We make small drive components and sell to builders of radio-controlled models and small robots. Our customers want a standard-size digital servo with metal gears, and we want to make it ourselves.

1. Volume: 200,000 a year for several years. We have our own lines and tool room, so special tooling is acceptable where that volume repays it. It sells in the lower middle of the market, so cost matters at every part.
2. Output at 6 V: 13 kg cm at stall, 0.17 s per 60 degrees, and 180 degrees of commanded travel.
3. Working load: 2 kg on a 20 mm arm, moved intermittently.
4. Supply and signal: 4.8 to 6 V from the receiver, which gives at most 3 A. The pulse is 1 to 2 ms, every 20 ms. The lead must reach a receiver 250 mm away and fit three 0.64 mm square pins at 2.54 mm.
5. Horn: the standard 25-tooth, 5.9 mm spline, held by an M3 screw with at least 4 mm of thread.
6. Mounting: four grommets on 49 x 10 mm, in 4.6 mm holes that open to the ends through 3 mm slots. Below the mounting face the body may measure 42 x 21 mm and 28 mm deep, lead exit excepted. The whole servo, lead exit included, must fit a bay 60 mm long and 45 mm high.
7. Mass: no more than 65 g with its lead.
8. A lost signal or a wrong setting will drive it against its end of travel at full torque. It must survive that.
9. Free play at the horn: no more than 1.5 degrees.
10. Environment: damp air and some dust, but no water.
11. Repair: users strip gears in crashes. They must be able to change the gears with a screwdriver and their fingers, without soldering.

## Design

**What the numbers ask**

13 kg cm is 1.27 N m, and 0.17 s per 60 degrees is 353 degrees a second. On a 20 mm arm, stall gives 1.27 / 0.020 = 64 N of side force. The working load is 2 x 9.81 x 0.020 = 0.39 N m, about a third of stall. Stall therefore sizes the teeth, shafts and stops, and the working load sets the heating.

**Design decisions**

1. **A 16 mm motor, standing upright.** A 20 mm motor would be stronger, but a 21 mm body less two 1.1 mm walls leaves 18.8 mm. I take a brushed motor 16 mm across and 15.6 mm long: 13,600 rpm, 9.2 mN m and 2.5 A at stall on 6 V. Speed needs a ratio of 13,600 x 6 / 353 = 231. Torque is then 9.2 mN m x 231 x 0.6 = 1.27 N m, if the train passes 60 percent. Neither figure has any margin: the speed leaves out the train's drag, and both leave out the volts lost in lead and bridge.

2. **Four gear stages folded over two pins.**
   - Three stages would need about 6.1 : 1 each. A last stage of 9 and 55 teeth at module 0.5 has a wheel over 28 mm across, too wide for the body.
   - Four stages in a row add up to 9 + 9 + 9 + 12 = 39 mm of centres. With the motor's and output wheel's radii that is 56 mm, against 42.
   - So the train runs from the motor to pin A, to pin B above the motor, back to pin A, and then to the output. Motor and output are only 21 mm apart.
   - Pin B is in line with the motor shaft, so a hood over the motor pinion carries it. The second wheel is a hat that turns over the hood.

3. **Teeth that grow toward the output.**

| Stage | Teeth | Module | Wheel |
|---|---|---|---|
| 1 | 9 : 51 | 0.3 | aluminium 7075-T6, 1.0 mm |
| 2 | 11 : 49 | 0.3 | brass, 1.5 mm |
| 3 | 9 : 36 | 0.4 | case-hardened steel, 2.0 mm |
| 4 | 14 : 32 | 0.5 | brass, 4.4 mm |

   - The motor pinion is brass; the other three are case-hardened steel. In the first three stages the pinions are shifted out and the wheels in, which strengthens the small pinions and keeps the centres at 9.0 mm. In the last stage both are shifted out to fill 12.0 mm.
   - At stall the last mesh carries 1.27 N m / 7.52 mm (base radius) = 169 N. A brass output wheel is quick to hob and broach, but its flanks see about 900 MPa by estimate. It will wear if it is stalled hard and often. That stays open: the wheel must be of hardened steel, or the buyer, not asked yet, take it as a wearing part.
   - The third wheel sees about 1,860 MPa on its flanks by estimate, which rules out soft metal there.

4. **Pin A in brass bushes.** The third wheel's mesh adds 0.63 N m / 6.77 mm = 93 N. Taken as point loads that pull the same way between bushes 10 mm apart, the two bend the 2 mm pin to about 610 MPa, which hardened bearing steel carries. The upper bush takes up to 172 N when both meshes of the third gear pull the same way. The 4 mm bushes spread this over twice the width of the bare pin, so that stalls don't widen the hole and spoil the last mesh. Pin B carries about half as much and stands in the nylon.

5. **Two ball bearings, one inside the output gear.** With the horn's 64 N the upper bearing takes up to 110 + 49 = 159 N. A plain bush with friction of 0.15 would cost 0.15 x 159 N x 3 mm = 72 mN m, some 6 percent of the torque. The lower 6 x 10 x 2.5 mm bearing is sunk into the gear's underside and stands on a boss of the deck. Placed below the gear, it would add its 2.5 mm to the height.

6. **Steel against buttressed nylon at the ends of travel.** Stops inside the potentiometer can't take 1.27 N m. A 2.5 mm steel pin in the output wheel, 5.7 mm from the axis, meets lugs in the top cover at 95 degrees to each side, 5 degrees beyond the commanded travel. The force is 1.27 / 0.0057 = 223 N. The lugs are cupped to the pin, and a strut runs from each into the side wall, so that the thin roof doesn't carry the load alone. The lug's root sees about 82 MPa by estimate, against about 110 for damp nylon. This leaves out the root's sharp corner: a notch factor above 110 / 82 = 1.34 uses up the margin. The root needs a radius, which isn't in the model yet.

7. **Position read at the output itself.** A 5 kilohm potentiometer hangs under the deck in line with the output. Its slit peg is 2.08 mm thick in a 2.00 mm slot, so it springs against both flanks and follows without play.

8. **Three case mouldings in PA6-GF30.** A milled aluminium middle would shed heat better, but at 200,000 a year moulding gives deck, hood, motor cradle and potentiometer pocket in one shot. The upper seam lies under the tabs and opens the gear room; the lower seam opens the board. Six crush ribs on the upper lip take out its 0.1 mm of play, because the top cover holds the upper ends of both pins and of the output shaft.

9. **One board, soldered to the motor.** The 0.8 mm FR4 board lies under the motor and carries controller, regulator, H-bridge and current shunt. Its corners are cut off for the screw posts. The 300 mm lead leaves through a soft boot that the case squeezes at the lower seam.

**Making**

- Case parts: injection moulded in straight-pull tools, with 0.5 degrees of draft. The hood's window is formed by a core through the deck, so it needs no slide.
- Boot: moulded in TPE, with one slide for the lead's passage.
- Wheels and pinions: turned from bar and hobbed. The three steel pinions and the third wheel are then hardened, and that wheel's bore is ground.
- Output gear: turned from both ends, milled for the slot, drilled for the stop pin, hobbed and broached. An undercut at the spline's foot takes the chips.
- Bought: motor, potentiometer, bearings, needle rollers as gear pins, stop pin, screws, and lead with socket.

**Assembly**

1. Press wheels on pinions, the motor pinion on its shaft, the stop pin into the output gear, and the bushes into deck and cover. Put pin B in its socket on the hood.
2. Fit the potentiometer with its wires from below, then the motor, and screw both fast.
3. Thread the boot on the lead, then solder lead and potentiometer wires with the board beside the case. Coil the wires in, solder the board to the motor's tags and seat the boot in its notch.
4. Slide the first gear into mesh under the hood, then insert pin A. Fit the second gear on pin B.
5. Centre the potentiometer and push the output gear, with its lower bearing, onto the peg.
6. Add the third gear, then the upper bearing, which overlaps it. Grease the teeth.
7. Fit the top cover, then the bottom cover over the boot, and drive four 1.7 x 28 mm screws from below.
8. Test current, travel and centring.

For repair, the four screws free the top cover. The upper bearing slides off by hand and the gears lift out in reverse order, while the board stays soldered. Only the motor pinion stays behind, pressed on its shaft.

**Check against the brief**

1. Volume: the processes suit it. Cost: not costed; to be worked out before release.
2. Torque 1.27 N m and 0.17 s per 60 degrees: just missed on paper, with drag and lost volts counted. Before release the motor must be made stronger and faster, within the receiver's 3 A; to be tested. Travel of 180 degrees: met, with stops 190 degrees apart.
3. Working load of 0.39 N m: torque met, heating not shown. A third of stall draws about 0.9 A, and 0.9² x 2.4 ohm is 2 W in the winding, too much for this closed case to shed for long. The buyer must give running and resting times, from which to work out the winding's temperature.
4. Current: 2.5 A at stall against 3 A, met. On reversal the motor would draw nearly 5 A, so the controller chops it at 2.5 A; to be tested. Supply: 4.8 V is enough for the 3.3 V logic. Pulse and current limits: open until the controller's program is written. Lead: 300 mm, 12 mm of it in case and boot, against 250 mm, met. Socket: three ways at 2.54 mm, met.
5. Spline and M3 thread: met, with over 5 mm of thread.
6. Mounting pattern: met. Body 41 x 20 mm and 24.4 mm deep, against 42 x 21 and 28; overall 54.7 mm long and 40.9 mm high, against 60 and 45: met. The boot ends inside the tabs' length.
7. Mass: about 56 g by estimate against 65 g, met.
8. End stops: not shown to hold stall torque until the lug's root is rounded and worked out again. The brass output wheel's wear in such stalls is open too. A blow at full speed adds the rotor's energy; to be tested. A long stall puts 6 V x 2.5 A = 15 W into the motor, so after 2 s of stall the controller cuts the current back to 0.6 A until the pulse changes. That leaves 0.6² x 2.4 ohm = 0.9 W; to be tested.
9. Play: backlash gives 0.43 + 0.17 + 0.04 = 0.64 degrees, and bores and moulded centres bring it to about 1 degree, against 1.5, before wear. The centres' tolerance must be worked out. To be tested.
10. Damp air and dust: the lug estimate allows for damp nylon. Bare steel relies on grease against rust, and the board still needs lacquer. There is no seal round the spline, so fine dust can enter; to be tested, and a seal added if it harms the bearing.
11. Repair: met for the three gears on the pins and for the output gear, whose spare comes with its lower bearing and stop pin pressed in. Missed for the motor pinion, which is pressed on the motor's shaft and can't be changed by hand. Before release the motor must be made to plug into the board, one way round only, instead of being soldered to it, so that users can fit a spare motor with its pinion pressed on and can't reverse its polarity. Still to be worked out is a contact that grips each tag on all sides, carries 2.5 A and fits the 2.1 mm between board and floor. The model doesn't have this change yet: its motor is still soldered to the board.

design.py (build123d, millimetres) builds the pieces and their assembly, and ends with product, the parts list, where each made piece names the folder of its shop programs. Its other words: bodies: what moves as one, the first standing still; joins: how the copies of a body hold; joints: a tree, each at 0 in the pose drawn; couples: gears, screws, belts and cables; cables: drawn only; order: each copy with the way it comes from, and how far; show: about six seconds of the product at work; part_of: the larger machine; yearly: how many are made in a year; spec: the ratings, loads, sizes and flows of such a product; drives: what moves each axis; tools: tool points with their payload. Part 1 of 2:

FILE: design.py
"""Standard-size digital servo with metal gears: 13 kg cm and 0.17 s per 60 degrees at 6 V, 180 degrees of travel."""
import math
from collections import namedtuple

from build123d import *

UP = (Align.CENTER, Align.CENTER, Align.MIN)
DOWN = (Align.CENTER, Align.CENTER, Align.MAX)
CUT = Mode.SUBTRACT

# Axes, along the case
OUT_X = -10.3
OUT_TO_A, A_TO_B = 12.0, 9.0  # centre distances
A_X = OUT_X + OUT_TO_A
B_X = A_X + A_TO_B  # pin B and the motor
TRAVEL, STOP_ANGLE = 90, 95  # to each side: commanded, and against the stops

# Case
CASE_L, CASE_W, CORNER_R = 41.0, 20.0, 1.0
WALL, DRAFT, INSIDE_R = 1.1, 0.5, 0.3
CHAMFER, LEAD_IN, SMALL_LEAD_IN = 0.3, 0.15, 0.1  # on large, small and the smallest seats
LOW_SEAM, TOP_SEAM = 3.5, 24.4
LIP_H, LIP_T, LIP_PLAY = 0.8, 0.85, 0.1
TOP_LIP_H = 0.6  # lower, as the output wheel turns over it
LOW_REBATE, TOP_REBATE = (39.4, 18.4), (39.7, 18.7)
CRUSH_R, CRUSH = 0.4, 0.04  # crush ribs, and how far they bite: they centre top cover and potentiometer without play
POST_X, POST_Y, POST_R = 17.9, 7.4, 1.9
POSTS = [(i * POST_X, j * POST_Y) for i in (-1, 1) for j in (-1, 1)]
SCREW_D, SCREW_L, SCREW_HOLE, SCREW_PILOT = 1.7, 28, 2.0, 1.35
HEAD_BORE, HEAD_Z = 3.5, 2.4
PIN_MEET = 14.0  # the core pins of the screw holes meet here

# Bottom cover
BASE_L, BASE_W, BASE_EDGE_R = 40.6, 19.6, 0.4
BASE_WALL, BASE_POST_R = 1.5, 2.4
REST_X, REST_Y, REST_W, REST_PLAY = -3.0, 7.5, 0.9, 0.2  # ribs that hold the board's edges

# Top cover
TOP_L, TOP_W, SHOULDER_Z, SHOULDER_R = 40.8, 19.8, 32.6, 0.4
PLATFORM_Z, PLATFORM_R, PLATFORM_W, PLATFORM_END, ARC_R = 34.6, 9.75, 18.0, 14.5, 6.4
FRAME_Z, FRAME_X, FRAME_W, FRAME_BAR, PANEL_Z, LOBE_R = 35.0, (2.0, 14.4), 17.7, 1.0, 34.7, 2.0
DIMPLE_X, DIMPLE_D, DIMPLE_DEPTH, GATE_D = 4.6, 3.3, 0.35, 1.2
RINGS = [(13.4, 36.0), (11.3, 36.6)]  # diameter, top
SHAFT_HOLE, STEP_R, BLEND_R = 6.3, 0.25, 0.2
TAB_SPAN, TAB_W, TAB_T, TAB_R, TAB_EDGE_R, TAB_BLEND_R = 54.7, 18.6, 2.5, 1.0, 0.15, 0.35
MOUNT_PITCH, MOUNT_D, MOUNT_SLOT = (49.0, 10.0), 4.6, 3.0  # standard servo mounting pattern
RIB_W, RIB_H = 1.2, 1.2
LUG_T, LUG_R, LUG_L, LUG_CUP, BUTTRESS_L = 1.8, 5.0, 4.15, 0.75, 4.0  # stop lugs
STRUT_L, STRUT_ANGLE, STRUT_SPAN = 7.0, 40, 17.8  # each buttress runs on aslant into the side wall
STRUT_T = LUG_T * math.cos(math.radians(STRUT_ANGLE))
WHEEL_ROOM = 0.25  # round the wheels

# Gear train, 231 : 1, greased, with about 1 degree of play at the output
PRESSURE_ANGLE = 20
Gear = namedtuple("Gear", "module teeth shift topped backlash")  # shift and topped in modules; backlash is this gear's share of the mesh's
MOTOR_PINION, WHEEL_1 = Gear(0.3, 9, 0.45, 0.1, 0.02), Gear(0.3, 51, -0.45, 0, 0.02)
PINION_1, WHEEL_2 = Gear(0.3, 11, 0.5, 0.05, 0.02), Gear(0.3, 49, -0.5, 0, 0.02)
PINION_2, WHEEL_3 = Gear(0.4, 9, 0.45, 0.05, 0.01), Gear(0.4, 36, -0.45, 0, 0.04)  # 450 MPa at the roots at stall, in hardened steel
PINION_3, WHEEL_OUT = Gear(0.5, 14, 0.54, 0.1, 0.05), Gear(0.5, 32, 0.6, 0.1, 0.01)  # both shifted out to fill OUT_TO_A; 220 MPa in the brass
RATIOS = [wheel.teeth / pinion.teeth for pinion, wheel in ((MOTOR_PINION, WHEEL_1), (PINION_1, WHEEL_2), (PINION_2, WHEEL_3), (PINION_3, WHEEL_OUT))]
PIN_A_D, PIN_A_L, BORE_A = 2.0, 13.8, 2.03  # reamed bores of gears 1 and 3
PIN_B_D, PIN_B_L, BORE_B = 1.5, 7.8, 1.55  # drilled bore of gear 2
PIN_A_Z, PIN_B_Z, PIN_FLOAT = 20.3, 26.0, 0.1  # the pins are needle rollers, whose lengths only go under size
BITE, HARD_PRESS, END_FLOAT = 0.03, 0.03, 0.2  # of a pinion's stub teeth in a soft wheel, and in the hardened one
MOTOR_PINION_Z, MOTOR_PINION_H = 21.4, 2.2
WHEEL_1_Z, WHEEL_1_H, SEAT_1, PINION_1_H = 22.2, 1.0, 3.2, 2.1
WHEEL_2_Z, WHEEL_2_H, SEAT_2, PINION_2_H = 23.5, 1.5, 3.5, 2.3
HAT_D, HAT_H, HAT_BORE, HAT_DEPTH = 8.8, 6.2, 7.0, 4.2
WHEEL_3_H, SEAT_3, PINION_3_H = 2.0, 7.0, 4.7
SPIGOT_2_H = HAT_H - HAT_DEPTH + 0.1  # its end is the gear's thrust face
PINION_2_Z = WHEEL_2_Z + HAT_H - SPIGOT_2_H
PINION_3_Z = WHEEL_1_Z + WHEEL_1_H + PINION_1_H
WHEEL_3_Z = PINION_3_Z + PINION_3_H
GEAR_TOP = WHEEL_3_Z + WHEEL_3_H + END_FLOAT
BUSH_D, BUSH_H, BUSH_BORE, BUSH_PRESS = 4.0, 1.6, 2.01, 0.03  # pin A runs right through both bushes
BUSH_KNURL = 0.1  # its crests stand so far out of the bush, and are left undrawn
BUSH_Z = WHEEL_1_Z - BUSH_H

# Output gear, heights from its underside
OUT_Z, OUT_H = 23.5, 17.4
SPLINE_D, SPLINE_ROOT, SPLINE_TEETH, SPLINE_LAND, SPLINE_H = 5.9, 5.4, 25, 0.06, 3.8  # standard 25T horn spline with straight vee flanks
UNDERCUT_D, UNDERCUT_W = 5.3, 0.5  # takes the chips at the spline's foot
TIP_D, TIP_H, SINK_D = 4.9, 0.7, 4.1
HORN_THREAD, HORN_PITCH, HORN_DEPTH, HORN_DRILL_DEPTH = 3.0, 0.5, 6.0, 7.5  # M3 horn screw
HUB_D, HUB_H, WHEEL_OUT_H = 13.0, 1.8, 4.4
HUB_FLATS, HUB_FLAT_H = 12.0, 1.6  # parallel to the slot, they clock the stop pin to it
COLLAR_D, COLLAR_TOP = 6.8, 9.4
BEARING_ID, BEARING_OD, BEARING_W, RING_T = 6.0, 10.0, 2.5, 0.7  # MR106
BEARING_SEAT, JOURNAL_TOP = 9.99, 12.2  # N7 seat of the ring that turns
RELIEF_D, RELIEF_H = 8.4, 0.2  # keeps a shoulder off the inner ring
SLOT_L, SLOT_W, SLOT_DEPTH, SLOT_LEAD = 5.0, 2.0, 2.5, 0.2  # for the potentiometer's peg
STOP_D, STOP_L, STOP_R, STOP_DEPTH = 2.5, 5, 5.7, 2.5
STOP_HOLE, STOP_PILOT_D, STOP_PILOT_DEPTH = 2.48, 2.3, 3.0
TOP_BEARING_Z = OUT_Z + COLLAR_TOP

# Deck of the middle case
DECK_Z, DECK_T, PAD_H = 22.0, 1.4, 0.6
DECK_UNDER = DECK_Z - DECK_T
HOOD_R, HOOD_BORE, HOOD_ROOF, HOOD_TOP, SOCKET_R = 3.2, 4.1, 23.9, 24.9, 1.7
CRADLE_T, CRADLE_Z, CRADLE_END = 0.9, 9.0, 3.6

# Motor
MOTOR_D, MOTOR_L, MOTOR_SHAFT, MOTOR_Z = 16.0, 15.6, 1.5, DECK_UNDER - PAD_H
MOTOR_BOSS_D, MOTOR_BOSS_H = 4.5, 0.9
MOTOR_END, KNURL_CREST, KNURL_ROOT, KNURL_RIDGES = 1.0, 1.06, 0.94, 10  # the shaft's stepped end; its knurl beds in the pinion without swelling it
MOTOR_SCREW_D, MOTOR_SCREW_L, MOTOR_SCREW_Y = 1.6, 4, 5.0
MOTOR_HEAD_Z = DECK_Z - 0.3  # the heads are sunk clear of gear 2
TAG_Y, TAG_W, TAG_T, TAG_L, TAG_HOLE = 5.8, 1.2, 0.3, 2.0, 1.5

# Potentiometer
POT_D, POT_H, POT_SHAFT, POT_KEY = 13.0, 4.5, 3.5, 2.0
POT_Z = DECK_UNDER - POT_H
POT_PLAY, POT_PINCH = 0.1, 0.15  # it stands proud of its pocket, so that the screw clamps it
PEG_T, PEG_SLIT, PEG_L = SLOT_W + 0.08, 0.5, 7.5  # the slit peg is sprung into its slot: 9 N a prong, free of play up to 25 mNm
POT_TAG_X, POT_TAG_PITCH, POT_TAG_L = -4.5, 2.5, 2.0
POT_SCREW_X, POT_SCREW_D, POT_SCREW_L, POT_WASHER_D = OUT_X + 8.4, 1.7, 4, 5.5

# Board, parts toward the bottom cover
BOARD_Z, BOARD_T, BOARD_L, BOARD_W = 3.2, 0.8, 34.8, 16.2
BOARD_CORNER = 4.0  # cut away for the screw posts
BOSS_HOLE = 5.0  # for the motor's rear bearing
LEAD_PAD_X, LEAD_PAD_PITCH, LEAD_HOLE = -14.6, 2.3, 0.8
POT_PAD_X, POT_PAD_Y, POT_PAD_PITCH, POT_HOLE = -7.0, -6.4, 1.8, 0.6

# Boot: sections are width, height, corner radius
BOOT_Z, BOOT_L, FLANGE_T, KEEPER_T = 2.5, 5.7, 1.4, 0.9
FLANGE, NOSE_ROOT, NOSE_TIP = (7.0, 4.3, 1.3), (6.0, 3.3, 1.0), (5.7, 2.7, 0.9)
NOTCH, NECK, KEEPER = (5.6, 2.4, 0.3), (5.6, 2.8, 0.3), (7.0, 2.8, 0.3)  # the case squeezes the neck onto the lead
NECK_L = (CASE_L - BASE_L) / 2 + BASE_WALL + 0.05
PASSAGE_L = BOOT_L + NECK_L + KEEPER_T

# Lead and its JR socket: three ways at 2.54 for 0.64 square pins
CORE_D = 1.4
POT_WIRE_D, POT_LOOP_Z = 0.8, 9.5
PLUG_L, PLUG_W, PLUG_H, PLUG_PITCH, PLUG_PIN = 14.0, 7.9, 2.7, 2.54, 0.64
PLUG_NOSE, PLUG_WINDOW, PLUG_LATCH, PLUG_BACK, PLUG_WAY = 3.4, 5.7, 7.6, 8.7, 1.8  # from its mouth, and the width of a way
PLUG_NOTCH, PLUG_NOSE_R = 0.55, 0.4
CONTACT_X, CONTACT_Z = 0.6, 1.25
PLUG_AT, PLUG_TURN = (-28.6, -28.0), 10

LEAN = math.tan(math.radians(DRAFT))


def tip_r(gear):
    return gear.module * (gear.teeth / 2 + 1 + gear.shift - gear.topped)


def polar(r, angle):
    return r * math.cos(angle), r * math.sin(angle)


def toothed(gear, z=0.0):
    """The outline of an involute gear at height z, with a tooth on +X."""
    module, teeth, shift, _, backlash = gear
    alpha, pitch, tip = math.radians(PRESSURE_ANGLE), module * teeth / 2, tip_r(gear)
    base, root = pitch * math.cos(alpha), pitch + module * (shift - 1.25)
    thick = module * (math.pi / 2 + 2 * shift * math.tan(alpha)) - backlash
    involute = lambda a: math.tan(a) - a
    half = lambda r: thick / (2 * pitch) + involute(alpha) - involute(math.acos(min(base / r, 1)))
    foot, step = max(base, root), 2 * math.pi / teeth
    flank = [foot + share * (tip - foot) for share in (0, 0.15, 0.4, 0.7, 1)]
    with BuildLine() as tooth:
        for side in (-1, 1):
            for radii in (flank[:3], flank[2:]):
                ThreePointArc(*[polar(r, side * half(r)) for r in radii])
            if root < foot:
                Line(polar(root, side * half(root)), polar(foot, side * half(foot)))
        Line(polar(tip, -half(tip)), polar(tip, half(tip)))
        Line(polar(root, half(root)), polar(root, step - half(root)))
    with BuildSketch(Plane.XY.offset(z)) as outline:
        add(Face(Wire([edge.rotate(Axis.Z, k * 360 / teeth) for k in range(teeth) for edge in tooth.edges()])))
    return outline.sketch


def serration(crest_d, root_d, teeth, land=0.0):
    """The corners of a ring of straight vee teeth, counterclockwise from the tooth on +X."""
    step, half = 2 * math.pi / teeth, land / crest_d
    tooth = [(crest_d / 2, angle) for angle in sorted({-half, half})] + [(root_d / 2, step / 2)]
    return [polar(r, k * step + angle) for k in range(teeth) for r, angle in tooth]


def drafted(outline, height, end_r=0.0):
    """An outline drawn up (or down, if the height is negative), narrowing by the mould's draft, its far end rounded."""
    way = (0, 0, math.copysign(1, height))
    with BuildPart() as prism:
        extrude(outline, abs(height), dir=way)
        draft(prism.faces() - prism.faces().filter_by(Plane.XY), Plane(outline.bounding_box().center(), z_dir=way), DRAFT)
        if end_r:
            fillet(prism.edges().group_by(Axis.Z)[-1 if height > 0 else 0], end_r)
    return prism.part


def section(points, x=0.0):
    """Half the section of a round feature on an upright axis at x: (radius, height) points."""
    with BuildSketch(Plane.XZ) as half:
        with BuildLine():
            Polyline(*[(x + r, z) for r, z in points], close=True)
        make_face()
    return half.sketch


def upright(x):
    return Axis((x, 0, 0), (0, 0, 1))


def plan(length, width, z, radius=CORNER_R):
    """A rounded rectangle about the middle of the case, at height z."""
    with BuildSketch(Plane.XY.offset(z)) as outline:
        RectangleRounded(length, width, radius)
    return outline.sketch


def room_plan(length, width, z, post_r):
    """The inside of a case part at height z, with a screw post in each corner."""
    with BuildSketch(Plane.XY.offset(z)) as outline:
        Rectangle(length, width)
        for x, y in POSTS:
            with Locations((x + math.copysign(post_r, x), y + math.copysign(post_r, y))):
                RectangleRounded(4 * post_r, 4 * post_r, post_r, mode=CUT)
        fillet(outline.vertices().filter_by(lambda v: abs(v.X) > length / 2 - 0.01 or abs(v.Y) > width / 2 - 0.01), INSIDE_R + 0.2)
    return outline.sketch


def platform_plan(z, inset=0.0):
    """The raised part of the top cover: round over the output, straight over gear 3, an arc over gear 2."""
    with BuildSketch(Plane.XY.offset(z)) as outline:
        with Locations((OUT_X, 0)):
            Circle(PLATFORM_R - inset)
            Rectangle(PLATFORM_END - OUT_X - inset, PLATFORM_W - 2 * inset, align=(Align.MIN, Align.CENTER))
        with Locations((B_X, 0)):
            Circle(ARC_R - inset)
        fillet(outline.vertices().filter_by(lambda v: OUT_X < v.X < A_X), 3)
        fillet(outline.vertices().filter_by(lambda v: v.X > B_X and abs(v.Y) > ARC_R), 0.4)
    return outline.sketch


def platform_blend():
    """The fillet round the platform's foot, as far as the shoulder is flat."""
    with BuildPart() as blend:
        extrude(plan(2 * TOP_L, 2 * TOP_W, SHOULDER_Z), -SHOULDER_R)
        extrude(platform_plan(SHOULDER_Z), 2 * BLEND_R)
        fillet(blend.faces().filter_by(Plane.XY).sort_by(Axis.Z)[1].inner_wires()[0].edges(), BLEND_R)
        extrude(plan(TOP_L - 2.5 * SHOULDER_R, TOP_W - 2.5 * SHOULDER_R, SHOULDER_Z - BLEND_R), 2.5 * BLEND_R, mode=Mode.INTERSECT)
    return blend.part


def hood_window(z):
    """The opening in deck and hood through which gear 1 reaches the motor pinion."""
    with BuildSketch(Plane.XY.offset(z)) as outline:
        with Locations((B_X - SOCKET_R - 0.3, 0)):
            Rectangle(HOOD_R, 2 * HOOD_R, align=(Align.MIN, Align.CENTER))
        with Locations((A_X, 0)):
            Circle(tip_r(WHEEL_1) + WHEEL_ROOM, mode=Mode.INTERSECT)
        with Locations((B_X, 0)):
            Circle(HOOD_BORE / 2)
    return outline.sketch


def pin_a_room():
    """The pockets behind the two bushes, in which the ends of pin A stand free."""
    top, r = PIN_A_Z + PIN_A_L + PIN_FLOAT, PIN_A_D / 2 + 0.05
    with BuildPart() as room:
        revolve(section([(0, PIN_A_Z), (r - 0.2, PIN_A_Z), (r, PIN_A_Z + 0.2), (r, top - 0.2), (r - 0.2, top), (0, top)], A_X), upright(A_X))
    return room.part


def boot_section(sizes, x, z=0.0):
    with BuildSketch(Plane.YZ.offset(x)) as outline:
        with Locations((0, z)):
            RectangleRounded(*sizes)
    return outline.sketch


def boot_mouth():
    """The passage fits the flat lead at the inner end, and opens to this at the tip."""
    with BuildSketch(Plane.YZ.offset(-BOOT_L)) as outline:
        SlotOverall(3 * CORE_D + 2 * PASSAGE_L * LEAN, CORE_D + 2 * PASSAGE_L * LEAN)
    return outline.sketch


def make_top_cover():
    ceiling, roof = SHOULDER_Z - WALL, PLATFORM_Z - WALL
    tab_top, seat_top = TOP_SEAM + TAB_T, TOP_BEARING_Z + BEARING_W + END_FLOAT
    with BuildPart() as cover:
        add(drafted(plan(TOP_L, TOP_W, TOP_SEAM), SHOULDER_Z - TOP_SEAM, SHOULDER_R))
        extrude(platform_plan(SHOULDER_Z - 0.5), PLATFORM_Z - SHOULDER_Z + 0.5)
        fillet(cover.edges().group_by(Axis.Z)[-1], STEP_R)
        add(platform_blend())

        # Label frame, with the lobe over pin A and the dimple
        with BuildSketch(Plane.XY.offset(PLATFORM_Z - 0.3)) as frame:
            with Locations((sum(FRAME_X) / 2, 0)):
                RectangleRounded(FRAME_X[1] - FRAME_X[0], FRAME_W, 0.3)
            with Locations((A_X, 0)):
                Circle(LOBE_R)
            fillet(frame.vertices().filter_by(lambda v: 1 < abs(v.Y) < 2 * LOBE_R), 0.6)
        extrude(amount=FRAME_Z - PLATFORM_Z + 0.3)
        fillet(cover.edges().group_by(Axis.Z)[-1], 0.12)
        with Locations((sum(FRAME_X) / 2, 0, PANEL_Z)):
            Box(FRAME_X[1] - FRAME_X[0] - 2 * FRAME_BAR, FRAME_W - 2 * FRAME_BAR, 1, align=UP, mode=CUT)
        dip = PANEL_Z - DIMPLE_DEPTH
        revolve(section([(0, dip + 0.15), (GATE_D / 2 - 0.1, dip + 0.15), (GATE_D / 2, dip), (DIMPLE_D / 2 - 0.3, dip),
                         (DIMPLE_D / 2 - 0.15, PANEL_Z), (0, PANEL_Z)], DIMPLE_X), upright(DIMPLE_X), mode=CUT)

        # Two stepped rings over the upper bearing
        for diameter, top in RINGS:
            with Locations((OUT_X, 0, PLATFORM_Z)):
                Cylinder(diameter / 2, top - PLATFORM_Z, align=UP)
            fillet(cover.edges().group_by(Axis.Z)[-1], STEP_R)
            fillet(cover.edges().filter_by(GeomType.CIRCLE).filter_by(lambda e: abs(e.radius - diameter / 2) < 0.01).sort_by(Axis.Z)[0], BLEND_R)

        # Mounting tabs with open holes, blended into the end walls, and a rib on each
        with BuildSketch(Plane.XY.offset(TOP_SEAM)):
            RectangleRounded(TAB_SPAN, TAB_W, TAB_R)
            with GridLocations(*MOUNT_PITCH, 2, 2):
                Circle(MOUNT_D / 2, mode=CUT)
            with GridLocations(TAB_SPAN, MOUNT_PITCH[1], 2, 2):
                Rectangle(TAB_SPAN - MOUNT_PITCH[0], MOUNT_SLOT, mode=CUT)
        tabs = extrude(amount=TAB_T, mode=Mode.PRIVATE)
        add(tabs.solid().fillet(TAB_EDGE_R, tabs.edges().group_by(Axis.Z)[-1]))
        with BuildSketch(Plane.XZ):
            wall = TOP_L / 2 - TAB_T * LEAN
            with Locations((0, tab_top)):
                Rectangle(2 * (wall + TAB_BLEND_R), 2 * TAB_BLEND_R)
            with Locations((0, tab_top + TAB_BLEND_R)), GridLocations(2 * (wall + TAB_BLEND_R), 0, 2, 1):
                Circle(TAB_BLEND_R, mode=CUT)
        extrude(amount=TAB_W / 2 - 2 * TAB_EDGE_R, both=True)
        with BuildSketch(Plane.XZ):
            half = [(TAB_SPAN / 2 - TAB_EDGE_R, tab_top - 0.5), (TAB_SPAN / 2 - TAB_EDGE_R, tab_top + 0.05), (TOP_L / 2 - 0.3, tab_top + RIB_H)]
            Polygon(*half, *[(-x, z) for x, z in half[::-1]], align=None)
        ribs = extrude(amount=RIB_W / 2, both=True, mode=Mode.PRIVATE)
        add(ribs.solid().fillet(STEP_R, [edge for edge in ribs.edges() if edge.center().Z > tab_top and edge.length > 2 * RIB_W]))

        # Gear room, rebate and screw pilots
        add(drafted(room_plan(TOP_L - 2 * WALL, TOP_W - 2 * WALL, TOP_SEAM, POST_R), ceiling - TOP_SEAM, INSIDE_R), mode=CUT)
        extrude(plan(*TOP_REBATE, TOP_SEAM, 0.5), TOP_LIP_H, mode=CUT)
        with Locations((OUT_X, 0, TOP_SEAM)):
            room = tip_r(WHEEL_OUT) + WHEEL_ROOM
            Cone(room + (ceiling - TOP_SEAM) * LEAN, room, ceiling - TOP_SEAM, align=UP, mode=CUT)
        add(drafted(platform_plan(ceiling, WALL), roof - ceiling, INSIDE_R), mode=CUT)
        with Locations(*[(x, y, TOP_SEAM + TOP_LIP_H) for x, y in POSTS]):
            Cylinder(SCREW_PILOT / 2, ceiling - TOP_SEAM - TOP_LIP_H, align=UP, mode=CUT)
            Cone(SCREW_HOLE / 2, SCREW_PILOT / 2, 0.35, align=UP, mode=CUT)

        # Stop lugs, cupped to the pin and buttressed behind; a strut leads each one's load past gear 3 into the side wall
        for side in (-1, 1):
            behind = (Align.MIN, Align.MIN if side > 0 else Align.MAX)
            with BuildSketch(Plane((OUT_X, 0, roof)).rotated((0, 0, 180 + side * STOP_ANGLE)), mode=Mode.PRIVATE) as lug:
                with Locations((LUG_R, side * (STOP_D / 2 + BUTTRESS_L))):
                    Rectangle(STRUT_L, STRUT_T, rotation=side * STRUT_ANGLE, align=(Align.MIN, Align.MAX if side > 0 else Align.MIN))
                Rectangle(TOP_L, STRUT_SPAN, rotation=-side * STOP_ANGLE, mode=Mode.INTERSECT)
                with Locations((LUG_R, side * (STOP_D / 2 - LUG_CUP))):
                    Rectangle(LUG_L, LUG_CUP + LUG_T, align=behind)
                    Rectangle(LUG_T, LUG_CUP + BUTTRESS_L, align=behind)
                with Locations((STOP_R, 0)):
                    Circle(STOP_D / 2, mode=CUT)
            add(drafted(lug.sketch, OUT_Z + HUB_H + WHEEL_OUT_H + 2 * END_FLOAT - roof))

        # Seats of the upper bearing, the bush and pin B, and room for the end of pin A
        mouth, seat = TOP_BEARING_Z - 0.2, BEARING_OD / 2
        with Locations((OUT_X, 0, mouth)):
            Cylinder(seat + WALL + 0.1, roof - mouth, align=UP)
        revolve(section([(0, mouth), (seat + CHAMFER, mouth), (seat, mouth + CHAMFER), (seat, seat_top), (RELIEF_D / 2, seat_top), (RELIEF_D / 2, seat_top + RELIEF_H),
                         (SHAFT_HOLE / 2, seat_top + RELIEF_H), (SHAFT_HOLE / 2, RINGS[1][1]), (0, RINGS[1][1])], OUT_X), upright(OUT_X), mode=CUT)
        for x, bore, top in ((A_X, BUSH_D, GEAR_TOP + BUSH_H), (B_X, PIN_B_D, PIN_B_Z + PIN_B_L + PIN_FLOAT)):
            with Locations((x, 0, GEAR_TOP)):
                Cylinder(bore / 2 + WALL + 0.2, roof - GEAR_TOP, align=UP)
                Cylinder(bore / 2, top - GEAR_TOP, align=UP, mode=CUT)
                Cone(bore / 2 + LEAD_IN, bore / 2, LEAD_IN, align=UP, mode=CUT)
        add(pin_a_room(), mode=CUT)
    return cover.part


def make_middle_case():
    rim, foot = TOP_SEAM + TOP_LIP_H, LOW_SEAM + LIP_H
    with BuildPart() as case:
        add(drafted(plan(CASE_L, CASE_W, LOW_SEAM), TOP_SEAM - LOW_SEAM))
        extrude(plan(*[size - 2 * LIP_PLAY for size in TOP_REBATE], TOP_SEAM, 0.5), TOP_LIP_H)
        chamfer(case.edges().group_by(Axis.Z)[-1], LEAD_IN)

        # Crush ribs on the lip, in line with the shafts
        rib_x, rib_y = [size / 2 + CRUSH - CRUSH_R for size in TOP_REBATE]
        ribs = [(x, side * rib_y) for x in (OUT_X, B_X) for side in (-1, 1)] + [(side * rib_x, 0) for side in (-1, 1)]
        with Locations(*[(x, y, rim - CRUSH_R / 2) for x, y in ribs]):
            Cylinder(CRUSH_R, TOP_LIP_H - CRUSH_R / 2, align=DOWN)
            Cone(CRUSH_R, CRUSH_R / 2, CRUSH_R / 2, align=UP)

        # Rooms above and below the deck
        add(drafted(room_plan(*[size - 2 * (LIP_PLAY + LIP_T) for size in TOP_REBATE], rim, POST_R), DECK_Z - rim, INSIDE_R), mode=CUT)
        add(drafted(room_plan(CASE_L - 2 * WALL, CASE_W - 2 * WALL, LOW_SEAM, POST_R), DECK_UNDER - LOW_SEAM, INSIDE_R), mode=CUT)
        extrude(plan(*LOW_REBATE, LOW_SEAM, 0.5), LIP_H, mode=CUT)
        extrude(boot_section(NOTCH, -CASE_L / 2, BOOT_Z), NECK_L, mode=CUT)
        with Locations(*[(x, y, PIN_MEET) for x, y in POSTS]):
            Cone(SCREW_HOLE / 2, SCREW_HOLE / 2 + (rim - PIN_MEET) * LEAN, rim - PIN_MEET, align=UP, mode=CUT)
            Cone(SCREW_HOLE / 2 + (PIN_MEET - foot) * LEAN, SCREW_HOLE / 2, PIN_MEET - foot, align=DOWN, mode=CUT)

        # Motor cradle, seating pads and board rests
        with BuildSketch(Plane.XY.offset(DECK_UNDER), mode=Mode.PRIVATE) as cradle:
            with Locations((B_X, 0)):
                Circle(MOTOR_D / 2 + 0.1 + CRADLE_T + 0.2)
            with Locations((B_X - CRADLE_END, 0)):
                Rectangle(MOTOR_D, 2 * MOTOR_D, align=(Align.MIN, Align.CENTER), mode=CUT)
                Rectangle(CRADLE_T + 0.2, CASE_W - WALL, align=(Align.MAX, Align.CENTER))
            with Locations((B_X, 0)):
                Circle(MOTOR_D / 2 + 0.1, mode=CUT)
        add(drafted(cradle.sketch, CRADLE_Z - DECK_UNDER))
        with BuildSketch(Plane.XY.offset(MOTOR_Z)):
            with Locations((B_X, 0)):
                SlotCenterToCenter(2 * MOTOR_SCREW_Y, 4, rotation=90)
                Circle(HOOD_R + 0.6)
            with Locations((A_X, 0)):
                Circle(BUSH_D / 2 + WALL)
        extrude(amount=PAD_H)
        with BuildSketch(Plane.XY.offset(MOTOR_Z)):
            with Locations((A_X, 0)):
                Circle(BUSH_D / 2)
            with Locations((B_X, 0)):
                Circle(MOTOR_D / 2 + 0.1 + CRADLE_T / 2, mode=CUT)
        extrude(amount=-PAD_H)
        with BuildSketch(Plane.XY.offset(DECK_UNDER)):
            with Locations(*[(REST_X, side * (REST_Y + 0.8)) for side in (-1, 1)]):
                Rectangle(REST_W + 0.3, 1.9)
        extrude(amount=foot - DECK_UNDER, taper=DRAFT)
        with Locations(*[(REST_X, side * (REST_Y + BOARD_W / 2) / 2, foot) for side in (-1, 1)]):
            Box(REST_W, BOARD_W / 2 - REST_Y, foot - BOARD_Z - BOARD_T, align=DOWN)

        # Potentiometer pocket with its key slot, three crush ribs and screw boss
        with BuildSketch(Plane.XY.offset(DECK_UNDER), mode=Mode.PRIVATE) as pocket:
            with Locations((OUT_X, 0)):
                Circle(POT_D / 2 + 1.0)
            with Locations((POT_SCREW_X, 0)):
                Circle(POT_SCREW_D + 0.2)
            with Locations((OUT_X, 0)):
                Circle(POT_D / 2 + POT_PLAY, mode=CUT)
                Rectangle(POT_D, POT_KEY + 2 * POT_PLAY, align=(Align.MAX, Align.CENTER), mode=CUT)
        add(drafted(pocket.sketch, POT_PINCH - POT_H))
        with Locations((OUT_X, 0, DECK_UNDER - POT_H / 2)), PolarLocations(POT_D / 2 - CRUSH + CRUSH_R, 3):
            Cylinder(CRUSH_R, POT_H / 2, align=UP)
            Cone(CRUSH_R / 2, CRUSH_R, 2 * CRUSH_R, align=DOWN)
        with Locations((POT_SCREW_X, 0, POT_Z)):
            Cylinder(0.4 * POT_SCREW_D, POT_SCREW_L + 0.9, align=UP, mode=CUT)

        # Boss that the lower bearing pushes on, bored for the potentiometer's shaft
        top, journal, bore = OUT_Z + BEARING_W - END_FLOAT, BEARING_ID / 2, POT_SHAFT / 2 + 2 * POT_PLAY
        revolve(section([(0, DECK_Z), (COLLAR_D / 2, DECK_Z), (COLLAR_D / 2, OUT_Z), (journal, OUT_Z), (journal, top - CHAMFER), (journal - CHAMFER, top), (0, top)], OUT_X), upright(OUT_X))
        with Locations((OUT_X, 0, DECK_UNDER)):
            Cone(bore + (top - DECK_UNDER) * LEAN, bore, top - DECK_UNDER, align=UP, mode=CUT)
            Cone(bore + 0.4, bore, 0.4, align=UP, mode=CUT)

        # Hood that covers the motor pinion and carries pin B; the motor's holes; seats of the bush and pin B
        with BuildSketch(Plane.XY.offset(DECK_Z)):
            with Locations((B_X, 0)):
                Circle(HOOD_R)
            with Locations((B_X - SOCKET_R, 0)):
                Rectangle(HOOD_R, 2 * HOOD_R, align=(Align.MAX, Align.CENTER), mode=CUT)
        extrude(amount=HOOD_TOP - DECK_Z)
        with Locations((B_X, 0, HOOD_TOP)):
            Cylinder(SOCKET_R - 0.05, PINION_2_Z - HOOD_TOP, align=UP)
        add(drafted(hood_window(MOTOR_Z), HOOD_ROOF - MOTOR_Z), mode=CUT)
        with Locations((B_X, 0, MOTOR_Z)):
            Cylinder(MOTOR_BOSS_D / 2 + 0.03, MOTOR_BOSS_H + 0.1, align=UP, mode=CUT)
            with GridLocations(0, 2 * MOTOR_SCREW_Y, 1, 2):
                Cylinder(MOTOR_SCREW_D / 2 + 0.1, DECK_Z - MOTOR_Z, align=UP, mode=CUT)
        with Locations((B_X, 0, MOTOR_HEAD_Z)), GridLocations(0, 2 * MOTOR_SCREW_Y, 1, 2):
            Cylinder(HEAD_BORE / 2, DECK_Z - MOTOR_HEAD_Z, align=UP, mode=CUT)
        for x, bore, floor, mouth in ((A_X, BUSH_D, BUSH_Z, DECK_Z), (B_X, PIN_B_D, PIN_B_Z, PINION_2_Z)):
            with Locations((x, 0, mouth)):
                Cylinder(bore / 2, mouth - floor, align=DOWN, mode=CUT)
                Cone(bore / 2, bore / 2 + LEAD_IN, LEAD_IN, align=DOWN, mode=CUT)
        add(pin_a_room(), mode=CUT)
    return case.part


def make_bottom_cover():
    rim = LOW_SEAM + LIP_H
    with BuildPart() as cover:
        add(drafted(plan(BASE_L, BASE_W, LOW_SEAM), -LOW_SEAM, BASE_EDGE_R))
        extrude(plan(*[size - 2 * LIP_PLAY for size in LOW_REBATE], LOW_SEAM, 0.5), LIP_H)
        chamfer(cover.edges().group_by(Axis.Z)[-1], LEAD_IN)
        add(drafted(room_plan(BASE_L - 2 * BASE_WALL, BASE_W - 2 * BASE_WALL, rim, BASE_POST_R), WALL - rim, INSIDE_R), mode=CUT)

        # Notch for the boot
        width, height, radius = NOTCH
        extrude(boot_section((width, 2 * height, radius), -CASE_L / 2, BOOT_Z + height / 2), NECK_L + INSIDE_R, mode=CUT)

        # Sunk screw holes and board rests
        with Locations(*POSTS):
            Cylinder(HEAD_BORE / 2, HEAD_Z, align=UP, mode=CUT)
            Cylinder(SCREW_HOLE / 2, rim, align=UP, mode=CUT)
        with Locations(*[(REST_X, side * (REST_Y + 0.7), WALL) for side in (-1, 1)]):
            Box(REST_W, 1.4, BOARD_Z - REST_PLAY - WALL, align=UP)
    return cover.part


def make_boot():
    """Origin: on the lead's axis, in the outer face of the case."""
    with BuildPart() as boot:
        extrude(boot_section(FLANGE, -FLANGE_T), FLANGE_T)
        fillet(boot.edges().group_by(Axis.X)[0], STEP_R)
        loft([boot_section(NOSE_ROOT, -FLANGE_T), boot_section(NOSE_TIP, -BOOT_L)])
        fillet(boot.edges().group_by(Axis.X)[0], STEP_R)
        fillet(boot.faces().filter_by(Plane.YZ).sort_by(Axis.X)[1].inner_wires()[0].edges(), BLEND_R)
        extrude(boot_section(NECK, 0), NECK_L)
        extrude(boot_section(KEEPER, NECK_L), KEEPER_T)
        extrude(boot_mouth(), PASSAGE_L, taper=DRAFT, mode=CUT)
    return boot.part


def make_output_gear():
    wheel_top, spline_z = HUB_H + WHEEL_OUT_H, OUT_H - SPLINE_H
    spline_r, journal, seat, core = SPLINE_D / 2, BEARING_ID / 2, BEARING_SEAT / 2, (HORN_THREAD - HORN_PITCH) / 2
    with BuildPart() as gear:
        # The spline; under it undercut, journal, shoulder, wheel and hub
        revolve(section([(0, 0), (HUB_D / 2 - LEAD_IN, 0), (HUB_D / 2, LEAD_IN), (HUB_D / 2, wheel_top), (COLLAR_D / 2, wheel_top), (COLLAR_D / 2, COLLAR_TOP), (journal, COLLAR_TOP),
                         (journal, JOURNAL_TOP), (spline_r, JOURNAL_TOP + CHAMFER), (spline_r, spline_z - UNDERCUT_W), (UNDERCUT_D / 2, spline_z - UNDERCUT_W), (UNDERCUT_D / 2, spline_z),
                         (spline_r, spline_z), (spline_r, OUT_H - TIP_H), (TIP_D / 2, OUT_H), (0, OUT_H)]), Axis.Z)
        with BuildSketch(Plane.XY.offset(spline_z)):
            Circle(SPLINE_D)
            Polygon(*serration(SPLINE_D, SPLINE_ROOT, SPLINE_TEETH, SPLINE_LAND), align=None, mode=CUT)
        extrude(amount=SPLINE_H, mode=CUT)
        with GridLocations(0, HUB_FLATS + HUB_D, 1, 2):
            Box(HUB_D, HUB_D, HUB_FLAT_H, align=UP, mode=CUT)
        extrude(toothed(WHEEL_OUT, HUB_H), WHEEL_OUT_H)

        # Seat of the lower bearing, slot for the peg, hole for the stop pin
        revolve(section([(0, 0), (seat + CHAMFER, 0), (seat, CHAMFER), (seat, BEARING_W), (RELIEF_D / 2, BEARING_W), (RELIEF_D / 2, BEARING_W + RELIEF_H), (0, BEARING_W + RELIEF_H)]), Axis.Z, mode=CUT)
        with BuildSketch(Plane.XY.offset(BEARING_W + RELIEF_H)):
            SlotOverall(SLOT_L, SLOT_W)
        extrude(amount=SLOT_DEPTH, mode=CUT)
        chamfer(gear.edges(Select.LAST).group_by(Axis.Z)[0], SLOT_LEAD)
        with Locations((-STOP_R, 0, wheel_top)):
            Cylinder(STOP_HOLE / 2, STOP_DEPTH, align=DOWN, mode=CUT)
            Cylinder(STOP_PILOT_D / 2, STOP_PILOT_DEPTH, align=DOWN, mode=CUT)

        # Countersunk thread for the horn screw
        drilled, tapped = OUT_H - HORN_DRILL_DEPTH, OUT_H - HORN_DEPTH
        revolve(section([(0, drilled - 0.6 * core), (core, drilled), (core, tapped), (HORN_THREAD / 2, tapped), (HORN_THREAD / 2, OUT_H - (SINK_D - HORN_THREAD) / 2),
                         (SINK_D / 2, OUT_H), (0, OUT_H)]), Axis.Z, mode=CUT)
    return gear.part


def wheel(gear, height, seat, lead_in=LEAD_IN):
    """A flat wheel, bored for the spigot or shaft that is pressed into it."""
    with BuildPart() as part:
        extrude(toothed(gear), height)
        Cylinder(seat / 2, height, align=UP, mode=CUT)
        with Locations((0, 0, height)):
            Cone(seat / 2, seat / 2 + lead_in, lead_in, align=DOWN, mode=CUT)
    return part.part


def pinion(gear, height, stub_d, spigot, bore):
    """A pinion, bored for the pin. On its spigot the teeth run on as stubs, which are pressed into the wheel."""
    stub, outside = stub_d / 2, tip_r(gear) + 1
    with BuildPart() as part:
        extrude(toothed(gear), spigot + height)
        revolve(section([(stub - LEAD_IN, 0), (outside, 0), (outside, spigot), (stub, spigot), (stub, LEAD_IN)]), Axis.Z, mode=CUT)
        Cylinder(bore / 2, spigot + height, align=UP, mode=CUT)
        Cone(bore / 2 + SMALL_LEAD_IN, bore / 2, SMALL_LEAD_IN, align=UP, mode=CUT)
    return part.part


def make_wheel_1():
    return wheel(WHEEL_1, WHEEL_1_H, SEAT_1)


def make_wheel_2():
    """A hat that turns over the hood of the motor pinion."""
    with BuildPart() as part:
        Cylinder(HAT_D / 2, HAT_H, align=UP)
        chamfer(part.edges().group_by(Axis.Z)[-1], CHAMFER)
        extrude(toothed(WHEEL_2), WHEEL_2_H)
        Cylinder(HAT_BORE / 2, HAT_DEPTH, align=UP, mode=CUT)
        Cylinder(SEAT_2 / 2, HAT_H, align=UP, mode=CUT)
        with Locations((0, 0, HAT_H)):
            Cone(SEAT_2 / 2, SEAT_2 / 2 + LEAD_IN, LEAD_IN, align=DOWN, mode=CUT)
    return part.part


def make_wheel_3():
    return wheel(WHEEL_3, WHEEL_3_H, SEAT_3)


def make_pinion_1():
    return pinion(PINION_1, PINION_1_H, SEAT_1 + BITE, WHEEL_1_H, BORE_A)


def make_pinion_2():
    return pinion(PINION_2, PINION_2_H, SEAT_2 + BITE, SPIGOT_2_H, BORE_B)


def make_pinion_3():
    return pinion(PINION_3, PINION_3_H, SEAT_3 + HARD_PRESS, WHEEL_3_H, BORE_A)


def make_motor_pinion():
    return wheel(MOTOR_PINION, MOTOR_PINION_H, MOTOR_END, SMALL_LEAD_IN)


def make_pin_bush():
    """Knurled outside, to hold in the nylon."""
    with BuildPart() as bush:
        Cylinder((BUSH_D + BUSH_PRESS) / 2, BUSH_H, align=UP)
        chamfer(bush.edges().group_by(Axis.Z)[0], LEAD_IN)
        Cylinder(BUSH_BORE / 2, BUSH_H, align=UP, mode=CUT)
        with Locations((0, 0, BUSH_H)):
            Cone(BUSH_BORE / 2, BUSH_BORE / 2 + LEAD_IN, LEAD_IN, align=DOWN, mode=CUT)
    return bush.part


# In the board's own coordinates, parts up; it is fitted upside down
BOARD_OUTLINE = [(-BOARD_L / 2, BOARD_W / 2 - BOARD_CORNER), (BOARD_CORNER - BOARD_L / 2, BOARD_W / 2),
                 (BOARD_L / 2 - BOARD_CORNER, BOARD_W / 2), (BOARD_L / 2, BOARD_W / 2 - BOARD_CORNER)]
BOARD_OUTLINE += [(x, -y) for x, y in BOARD_OUTLINE[::-1]]
LEAD_PADS = [(LEAD_PAD_X, k * LEAD_PAD_PITCH) for k in (-1, 0, 1)]  # ground, plus, pulse
POT_PADS = [(POT_PAD_X + k * POT_PAD_PITCH, POT_PAD_Y) for k in (-1, 0, 1)]  # 3.3 V, wiper, ground
MOTOR_PADS = [(B_X, k * TAG_Y) for k in (-1, 1)]


def make_board():
    with BuildPart() as board:
        with BuildSketch():
            Polygon(*BOARD_OUTLINE[::-1], align=None)
            for pads, hole in ((LEAD_PADS, LEAD_HOLE), (POT_PADS, POT_HOLE), (MOTOR_PADS, TAG_HOLE), ([(B_X, 0)], BOSS_HOLE)):
                with Locations(*pads):
                    Circle(hole / 2, mode=CUT)
        extrude(amount=BOARD_T)
    return board.part


def make_motor():
    """Origin: the middle of the mounting face."""
    with BuildPart() as motor:
        Cylinder(MOTOR_D / 2, MOTOR_L, align=DOWN)
        fillet(motor.edges().group_by(Axis.Z)[-1], 0.7)
        chamfer(motor.edges().group_by(Axis.Z)[0], CHAMFER)
        Cylinder(MOTOR_BOSS_D / 2, MOTOR_BOSS_H, align=UP)
        chamfer(motor.edges().group_by(Axis.Z)[-1], CHAMFER)
        with Locations((0, 0, -MOTOR_L)):
            Cylinder(MOTOR_BOSS_D / 2, 0.8, align=DOWN)
            with GridLocations(0, 2 * TAG_Y, 1, 2):
                Box(TAG_W, TAG_T, TAG_L, align=DOWN)
        with GridLocations(0, 2 * MOTOR_SCREW_Y, 1, 2):
            Cylinder(MOTOR_SCREW_D / 2, 3, align=DOWN, mode=CUT)
        with Locations((0, 0, MOTOR_BOSS_H)):
            Cylinder(MOTOR_SHAFT / 2 + 0.02, MOTOR_L + MOTOR_BOSS_H, align=DOWN, mode=CUT)
    return motor.part


def make_motor_shaft():
    """The pinion is pressed over the knurled end, down to the shoulder."""
    shoulder = MOTOR_PINION_Z - MOTOR_Z
    end = shoulder + MOTOR_PINION_H
    with BuildPart() as shaft:
        with Locations((0, 0, shoulder)):
            Cylinder(MOTOR_SHAFT / 2, MOTOR_L + shoulder, align=DOWN)
        with BuildSketch(Plane.XY.offset(shoulder)):
            Polygon(*serration(KNURL_CREST, KNURL_ROOT, KNURL_RIDGES), align=None)
        extrude(amount=MOTOR_PINION_H)
        revolve(section([(MOTOR_END / 2 - LEAD_IN, end), (MOTOR_END, end), (MOTOR_END, end - MOTOR_END / 2 - LEAD_IN)]), Axis.Z, mode=CUT)
    return shaft.part


def make_potentiometer():
    """Origin: the middle of its back."""
    with BuildPart() as pot:
        Cylinder(POT_D / 2, POT_H, align=UP)
        chamfer(pot.edges().group_by(Axis.Z)[-1], CHAMFER)
        with Locations((-POT_D / 2, 0, 0)):
            Box(2, POT_KEY, POT_H / 2, align=UP)
        with Locations((POT_TAG_X, 0, 0)), GridLocations(0, POT_TAG_PITCH, 1, 3):
            Box(0.3, 1.2, POT_TAG_L, align=DOWN)
        with Locations((0, 0, 1)):
            Cylinder(POT_SHAFT / 2 + 0.03, POT_H, align=UP, mode=CUT)
    return pot.part


def make_potentiometer_shaft():
    """Its flatted peg is slit into two prongs, drawn as they stand before the slot closes them."""
    tip = OUT_Z + BEARING_W + SLOT_DEPTH - POT_Z
    with BuildPart() as shaft:
        with Locations((0, 0, tip)):
            Cylinder(POT_SHAFT / 2, tip - 1, align=DOWN)
            with GridLocations(0, PEG_T + POT_SHAFT, 1, 2):
                Box(POT_SHAFT, POT_SHAFT, PEG_L, align=DOWN, mode=CUT)
        chamfer(shaft.edges().group_by(Axis.Z)[-1], CHAMFER)
        with Locations((0, 0, tip)):
            Box(2 * POT_SHAFT, PEG_SLIT, PEG_L, align=DOWN, mode=CUT)
    return shaft.part


def ring(bore, outside):
    with BuildPart() as part:
        Cylinder(outside / 2, BEARING_W, align=UP)
        Cylinder(bore / 2, BEARING_W, align=UP, mode=CUT)
        chamfer(part.edges().filter_by(GeomType.CIRCLE), 0.1)
    return part.part


def make_inner_ring():
    return ring(BEARING_ID, BEARING_ID + 2 * RING_T)


def make_outer_ring():
    return ring(BEARING_ID + 2 * RING_T + 0.1, BEARING_OD)


def dowel(diameter, length):
    with BuildPart() as pin:
        Cylinder(diameter / 2, length, align=UP)
        chamfer(pin.edges().filter_by(GeomType.CIRCLE), diameter / 10)
    return pin.part


def make_pin_a():
    return dowel(PIN_A_D, PIN_A_L)


def make_pin_b():
    return dowel(PIN_B_D, PIN_B_L)


def make_stop_pin():
    return dowel(STOP_D, STOP_L)


def screw(diameter, length, head_d, head_h, point, washer_d=0.0):
    """A pan-head screw with a cross recess."""
    with BuildPart() as part:
        revolve(section([(0, -length), (diameter / 2 - min(point, 0.4 * diameter), -length), (diameter / 2, point - length), (diameter / 2, 0), (head_d / 2, 0),
                         (head_d / 2, 0.55 * head_h), (0.34 * head_d, head_h), (0, head_h)]), Axis.Z)
        if washer_d:
            Cylinder(washer_d / 2, 0.5, align=UP)
        with Locations((0, 0, head_h)):
            for turn in (0, 90):
                Box(0.55 * head_d, 0.13 * head_d, 0.6 * head_h, rotation=(0, 0, turn), align=DOWN, mode=CUT)
    return part.part


def make_case_screw():
    return screw(SCREW_D, SCREW_L, 1.9 * SCREW_D, 0.83 * SCREW_D, 0.8 * SCREW_D)


def make_motor_screw():
    return screw(MOTOR_SCREW_D, MOTOR_SCREW_L, 3.2, 1.3, 0.2)


def make_potentiometer_screw():
    return screw(POT_SCREW_D, POT_SCREW_L, 3.2, 1.6, 0.4, POT_WASHER_D)


def make_socket_housing():
    """Origin: under the middle of its mouth; the lead enters from +X."""
    ways = [k * PLUG_PITCH for k in (-1, 0, 1)]
    along = (Align.MIN, Align.CENTER, Align.CENTER)
    hung = (Align.MIN, Align.CENTER, Align.MAX)
    with BuildPart() as housing:
        Box(PLUG_L, PLUG_W, PLUG_H, align=(Align.MIN, Align.CENTER, Align.MIN))
        chamfer(housing.edges().filter_by(Axis.X).group_by(Axis.Z)[0], 0.5)  # keys it in the receiver
        fillet(housing.edges().filter_by(Axis.Z).group_by(Axis.X)[0], PLUG_NOSE_R)
        with Locations((PLUG_NOSE, 0, PLUG_H)):
            Box(PLUG_BACK - PLUG_NOSE, PLUG_W, 0.15, align=hung, mode=CUT)
        with Locations(*[(CONTACT_X, y, CONTACT_Z) for y in ways]):
            Box(PLUG_L, PLUG_WAY, PLUG_WAY, align=along, mode=CUT)
        with Locations(*[Location((0, y, CONTACT_Z), (0, 90, 0)) for y in ways]):
            Wedge(PLUG_WAY, CONTACT_X, PLUG_WAY, 0.45, 0.45, PLUG_WAY - 0.45, PLUG_WAY - 0.45, rotation=(90, 0, 0), align=(Align.CENTER, Align.MIN, Align.CENTER), mode=CUT)

        # A notch over each mouth; a window and a latch over each contact
        with Locations(*[(0, y, PLUG_H) for y in ways]):
            Box(PLUG_NOTCH, PLUG_WAY, PLUG_H - CONTACT_Z - PLUG_PIN, align=hung, mode=CUT)
        with Locations(*[(PLUG_NOSE, y, PLUG_H) for y in ways]):
            Box(PLUG_LATCH - PLUG_NOSE, PLUG_WAY, 1, align=hung, mode=CUT)
        with BuildSketch(*[Plane.XZ.offset(y) for y in ways]):
            Polygon((PLUG_WINDOW, PLUG_H - 0.95), (PLUG_LATCH, PLUG_H - 0.55), (PLUG_LATCH, PLUG_H - 0.15), (PLUG_WINDOW, PLUG_H - 0.3), align=None)
        extrude(amount=PLUG_WAY / 2 - 0.25, both=True)
    return housing.part

def make_socket_contact():
    """Origin: the middle of its mouth."""
    size, along = PLUG_WAY - 0.04, (Align.MIN, Align.CENTER, Align.CENTER)
    box_l, tail_l = PLUG_WINDOW - CONTACT_X - 0.05, PLUG_L - 2
    with BuildPart() as contact:
        Box(box_l, size, size, align=along)
        fillet(contact.edges().filter_by(Axis.X), 0.35)
        with Locations((0, 0, 0.1 - size / 2)):
            Box(tail_l, 0.9, 0.2, align=along)
        with Locations((box_l + 2, 0, -0.4)):
            Box(2, 1.2, 0.8, align=along)  # crimp on the core
        with BuildSketch(Plane.YZ.offset(tail_l - 1.5)):
            Circle(size / 2)
            Circle(CORE_D / 2, mode=CUT)
        extrude(amount=1.5)  # crimp on the insulation
        Box(box_l, PLUG_PIN, PLUG_PIN, align=along, mode=CUT)
        with Locations((box_l - 1.1, 0, size / 2)):
            Box(0.1, size, 0.3, mode=CUT)
        with Locations((box_l - 1.7, 0, size / 2)), GridLocations(0, 1.1, 1, 2):
            Box(1.2, 0.15, 0.3, mode=CUT)  # frees the spring tongue
    return contact.part


def meshed(x, z, gear):
    """The place of a gear that turns a gap toward the tooth of its neighbour at -X."""
    return Location((x, 0, z), (0, 0, 180 + 180 / gear.teeth))


FLIP = (180, 0, 0)
PLUG_PLACE = Location((*PLUG_AT, 0), (0, 0, PLUG_TURN))
CONTACT_PLACES = [PLUG_PLACE * Pos(CONTACT_X, k * PLUG_PITCH, CONTACT_Z) for k in (-1, 0, 1)]

if __name__ == "__main__":
    bush, inner_ring, outer_ring = make_pin_bush(), make_inner_ring(), make_outer_ring()
    case_screw, motor_screw, contact = make_case_screw(), make_motor_screw(), make_socket_contact()
    assembly = Compound(children=[
        Location((0, 0, 0)) * make_middle_case(),  # Middle case-1
        Location((0, 0, 0)) * make_top_cover(),  # Top cover-1
        Location((0, 0, 0)) * make_bottom_cover(),  # Bottom cover-1
        *[Location((x, y, HEAD_Z), FLIP) * case_screw for x, y in POSTS],  # Case screw
        Location((OUT_X, 0, OUT_Z)) * make_output_gear(),  # Output gear-1
        Location((OUT_X - STOP_R, 0, OUT_Z + HUB_H + WHEEL_OUT_H - STOP_DEPTH)) * make_stop_pin(),  # Stop pin-1
        *[Location((OUT_X, 0, z)) * inner_ring for z in (OUT_Z, TOP_BEARING_Z)],  # Bearing inner ring
        *[Location((OUT_X, 0, z)) * outer_ring for z in (OUT_Z, TOP_BEARING_Z)],  # Bearing outer ring
        Location((A_X, 0, BUSH_Z)) * bush,  # Pin bush-1
        Location((A_X, 0, GEAR_TOP + BUSH_H), FLIP) * bush,  # Pin bush-2
        Location((A_X, 0, PIN_A_Z)) * make_pin_a(),  # Long gear pin-1
        Location((B_X, 0, PIN_B_Z)) * make_pin_b(),  # Short gear pin-1
        Location((A_X, 0, WHEEL_1_Z)) * make_wheel_1(),  # First wheel-1
        Location((A_X, 0, WHEEL_1_Z)) * make_pinion_1(),  # First pinion-1
        meshed(B_X, WHEEL_2_Z, WHEEL_2) * make_wheel_2(),  # Second wheel-1
        meshed(B_X, PINION_2_Z, PINION_2) * make_pinion_2(),  # Second pinion-1
        Location((A_X, 0, WHEEL_3_Z + WHEEL_3_H), FLIP) * make_wheel_3(),  # Third wheel-1
        meshed(A_X, WHEEL_3_Z + WHEEL_3_H, PINION_3) * Rot(*FLIP) * make_pinion_3(),  # Third pinion-1
        Location((B_X, 0, MOTOR_Z)) * make_motor(),  # Motor-1
        Location((B_X, 0, MOTOR_Z)) * make_motor_shaft(),  # Motor shaft-1
        meshed(B_X, MOTOR_PINION_Z + MOTOR_PINION_H, MOTOR_PINION) * Rot(*FLIP) * make_motor_pinion(),  # Motor pinion-1
        *[Location((B_X, k * MOTOR_SCREW_Y, MOTOR_HEAD_Z)) * motor_screw for k in (-1, 1)],  # Motor screw
        Location((OUT_X, 0, POT_Z)) * make_potentiometer(),  # Potentiometer-1
        Location((OUT_X, 0, POT_Z)) * make_potentiometer_shaft(),  # Potentiometer shaft-1
        Location((POT_SCREW_X, 0, POT_Z), FLIP) * make_potentiometer_screw(),  # Potentiometer screw-1
        Location((0, 0, BOARD_Z + BOARD_T), FLIP) * make_board(),  # Control board-1
        Location((-CASE_L / 2, 0, BOOT_Z)) * make_boot(),  # Cable boot-1
        PLUG_PLACE * make_socket_housing(),  # Socket housing-1
        *[place * contact for place in CONTACT_PLACES],  # Socket contact
    ])

LEAD_RUN = [(-36, -0.5, 186, 0), (-48, -2.4, 190, 0), (-64, -6, 198, 0), (-79, -23, 270, 0), (-67, -44, 323, 0), (-48, -56, 332, 0), (-37, -61, 339, 60),
            (-26, -64, 348, 120), (-14, -65, 358, 180), (19, -61, 20, 180), (46, -38, 78, 180), (30, -19.5, 177, 180), (10, -20, 188, 180), (-3, -23, 196, 180)]


def lead_core(k, finish):
    """Core k of the lead (-1 ground, 0 plus, 1 pulse), from its pad through the boot to its contact."""
    x, y = LEAD_PADS[k + 1]
    points = [[(x, -y, BOARD_Z - CORE_D / 2), (-1, 0, 0)]]
    points += [[(at - CASE_L / 2, -k * CORE_D, BOOT_Z), (-1, 0, 0)] for at in (NECK_L + KEEPER_T, -BOOT_L)]
    for x, y, heading, roll in LEAD_RUN:
        way = polar(1, math.radians(heading))
        side, rise = polar(k * CORE_D, math.radians(roll))
        lift = CORE_D * (0.5 + abs(math.sin(math.radians(roll))))
        points.append([(x - side * way[1], y + side * way[0], lift + rise), (*way, 0)])
    inward = (*polar(-1, math.radians(PLUG_TURN)), 0)
    points += [[tuple((CONTACT_PLACES[k + 1] * Pos(at, 0, 0)).position), inward] for at in (PLUG_L, PLUG_L - 3.5)]
    return {"d": CORE_D, "finish": finish, "through": [["case", *point] for point in points]}


# The potentiometer's wires, 42 long, reach the board while it lies beside the case, and then coil round inside: x, y, heading
POT_LOOP = [(-13.5, -5.6, 305), (-9.5, -7.0, 0), (-4.5, -6.8, 5), (0.5, -1.5, 90), (0.5, 2.2, 90), (-1.6, 5.9, 150)]


def pot_wire(k, finish):
    """Wire k of the potentiometer (-1 3.3 V, 0 wiper, 1 ground), from its tag round the service loop to its pad."""
    x, y = POT_PADS[k + 1]
    tag_x, tag_y, z = OUT_X + POT_TAG_X, k * POT_TAG_PITCH, POT_LOOP_Z - k * (POT_WIRE_D + 0.2)
    points = [[(tag_x, tag_y, POT_Z - POT_TAG_L), (0, 0, -1)]]
    points += [[(at_x, at_y, z), (*polar(1, math.radians(heading)), 0)] for at_x, at_y, heading in POT_LOOP]
    points.append([(x, -y, BOARD_Z + BOARD_T), (0, 0, -1)])
    return {"d": POT_WIRE_D, "finish": finish, "through": [["case", *point] for point in points]}


def hinge(name, x, z, **more):
    return {"name": name, "type": "hinge", "on": "case", "moves": name, "at": [x, 0, z], "axis": [0, 0, 1], **more}


def put(*copies, way=1, travel=20):
    """A step of the assembly, from above (1) or below (-1)."""
    return {"put": list(copies), "from": [0, 0, way], "travel": travel}


CASE_PLASTIC = {"material": "PA6-GF30", "finish": "#2b2d30 plastic"}
BRASS = {"material": "brass C360", "finish": "brass"}
GEAR_STEEL = {"material": "case-hardening steel 16MnCr5", "finish": "steel"}
MOTOR = "brushed DC motor 16 x 16, 6 V, 13600 rpm, stall 9.2 mNm at 2.5 A, stepped and knurled shaft"
POT = "servo potentiometer 13 mm, 5 kohm linear, 220 degrees, slit flatted shaft"
BEARING = "ball bearing MR106 6x10x2.5"
LEAD = "JR servo lead 300 mm, 3 x 26 AWG, with crimped socket"
STALL_TORQUE, HORN_FORCE = 1.27, 64  # N m, and N on a 20 mm horn

product = {
    "name": "Digital metal-gear servo, standard size",
    "yearly": 200000,
    "part_of": "radio-controlled model or small robot, whose receiver supplies it",
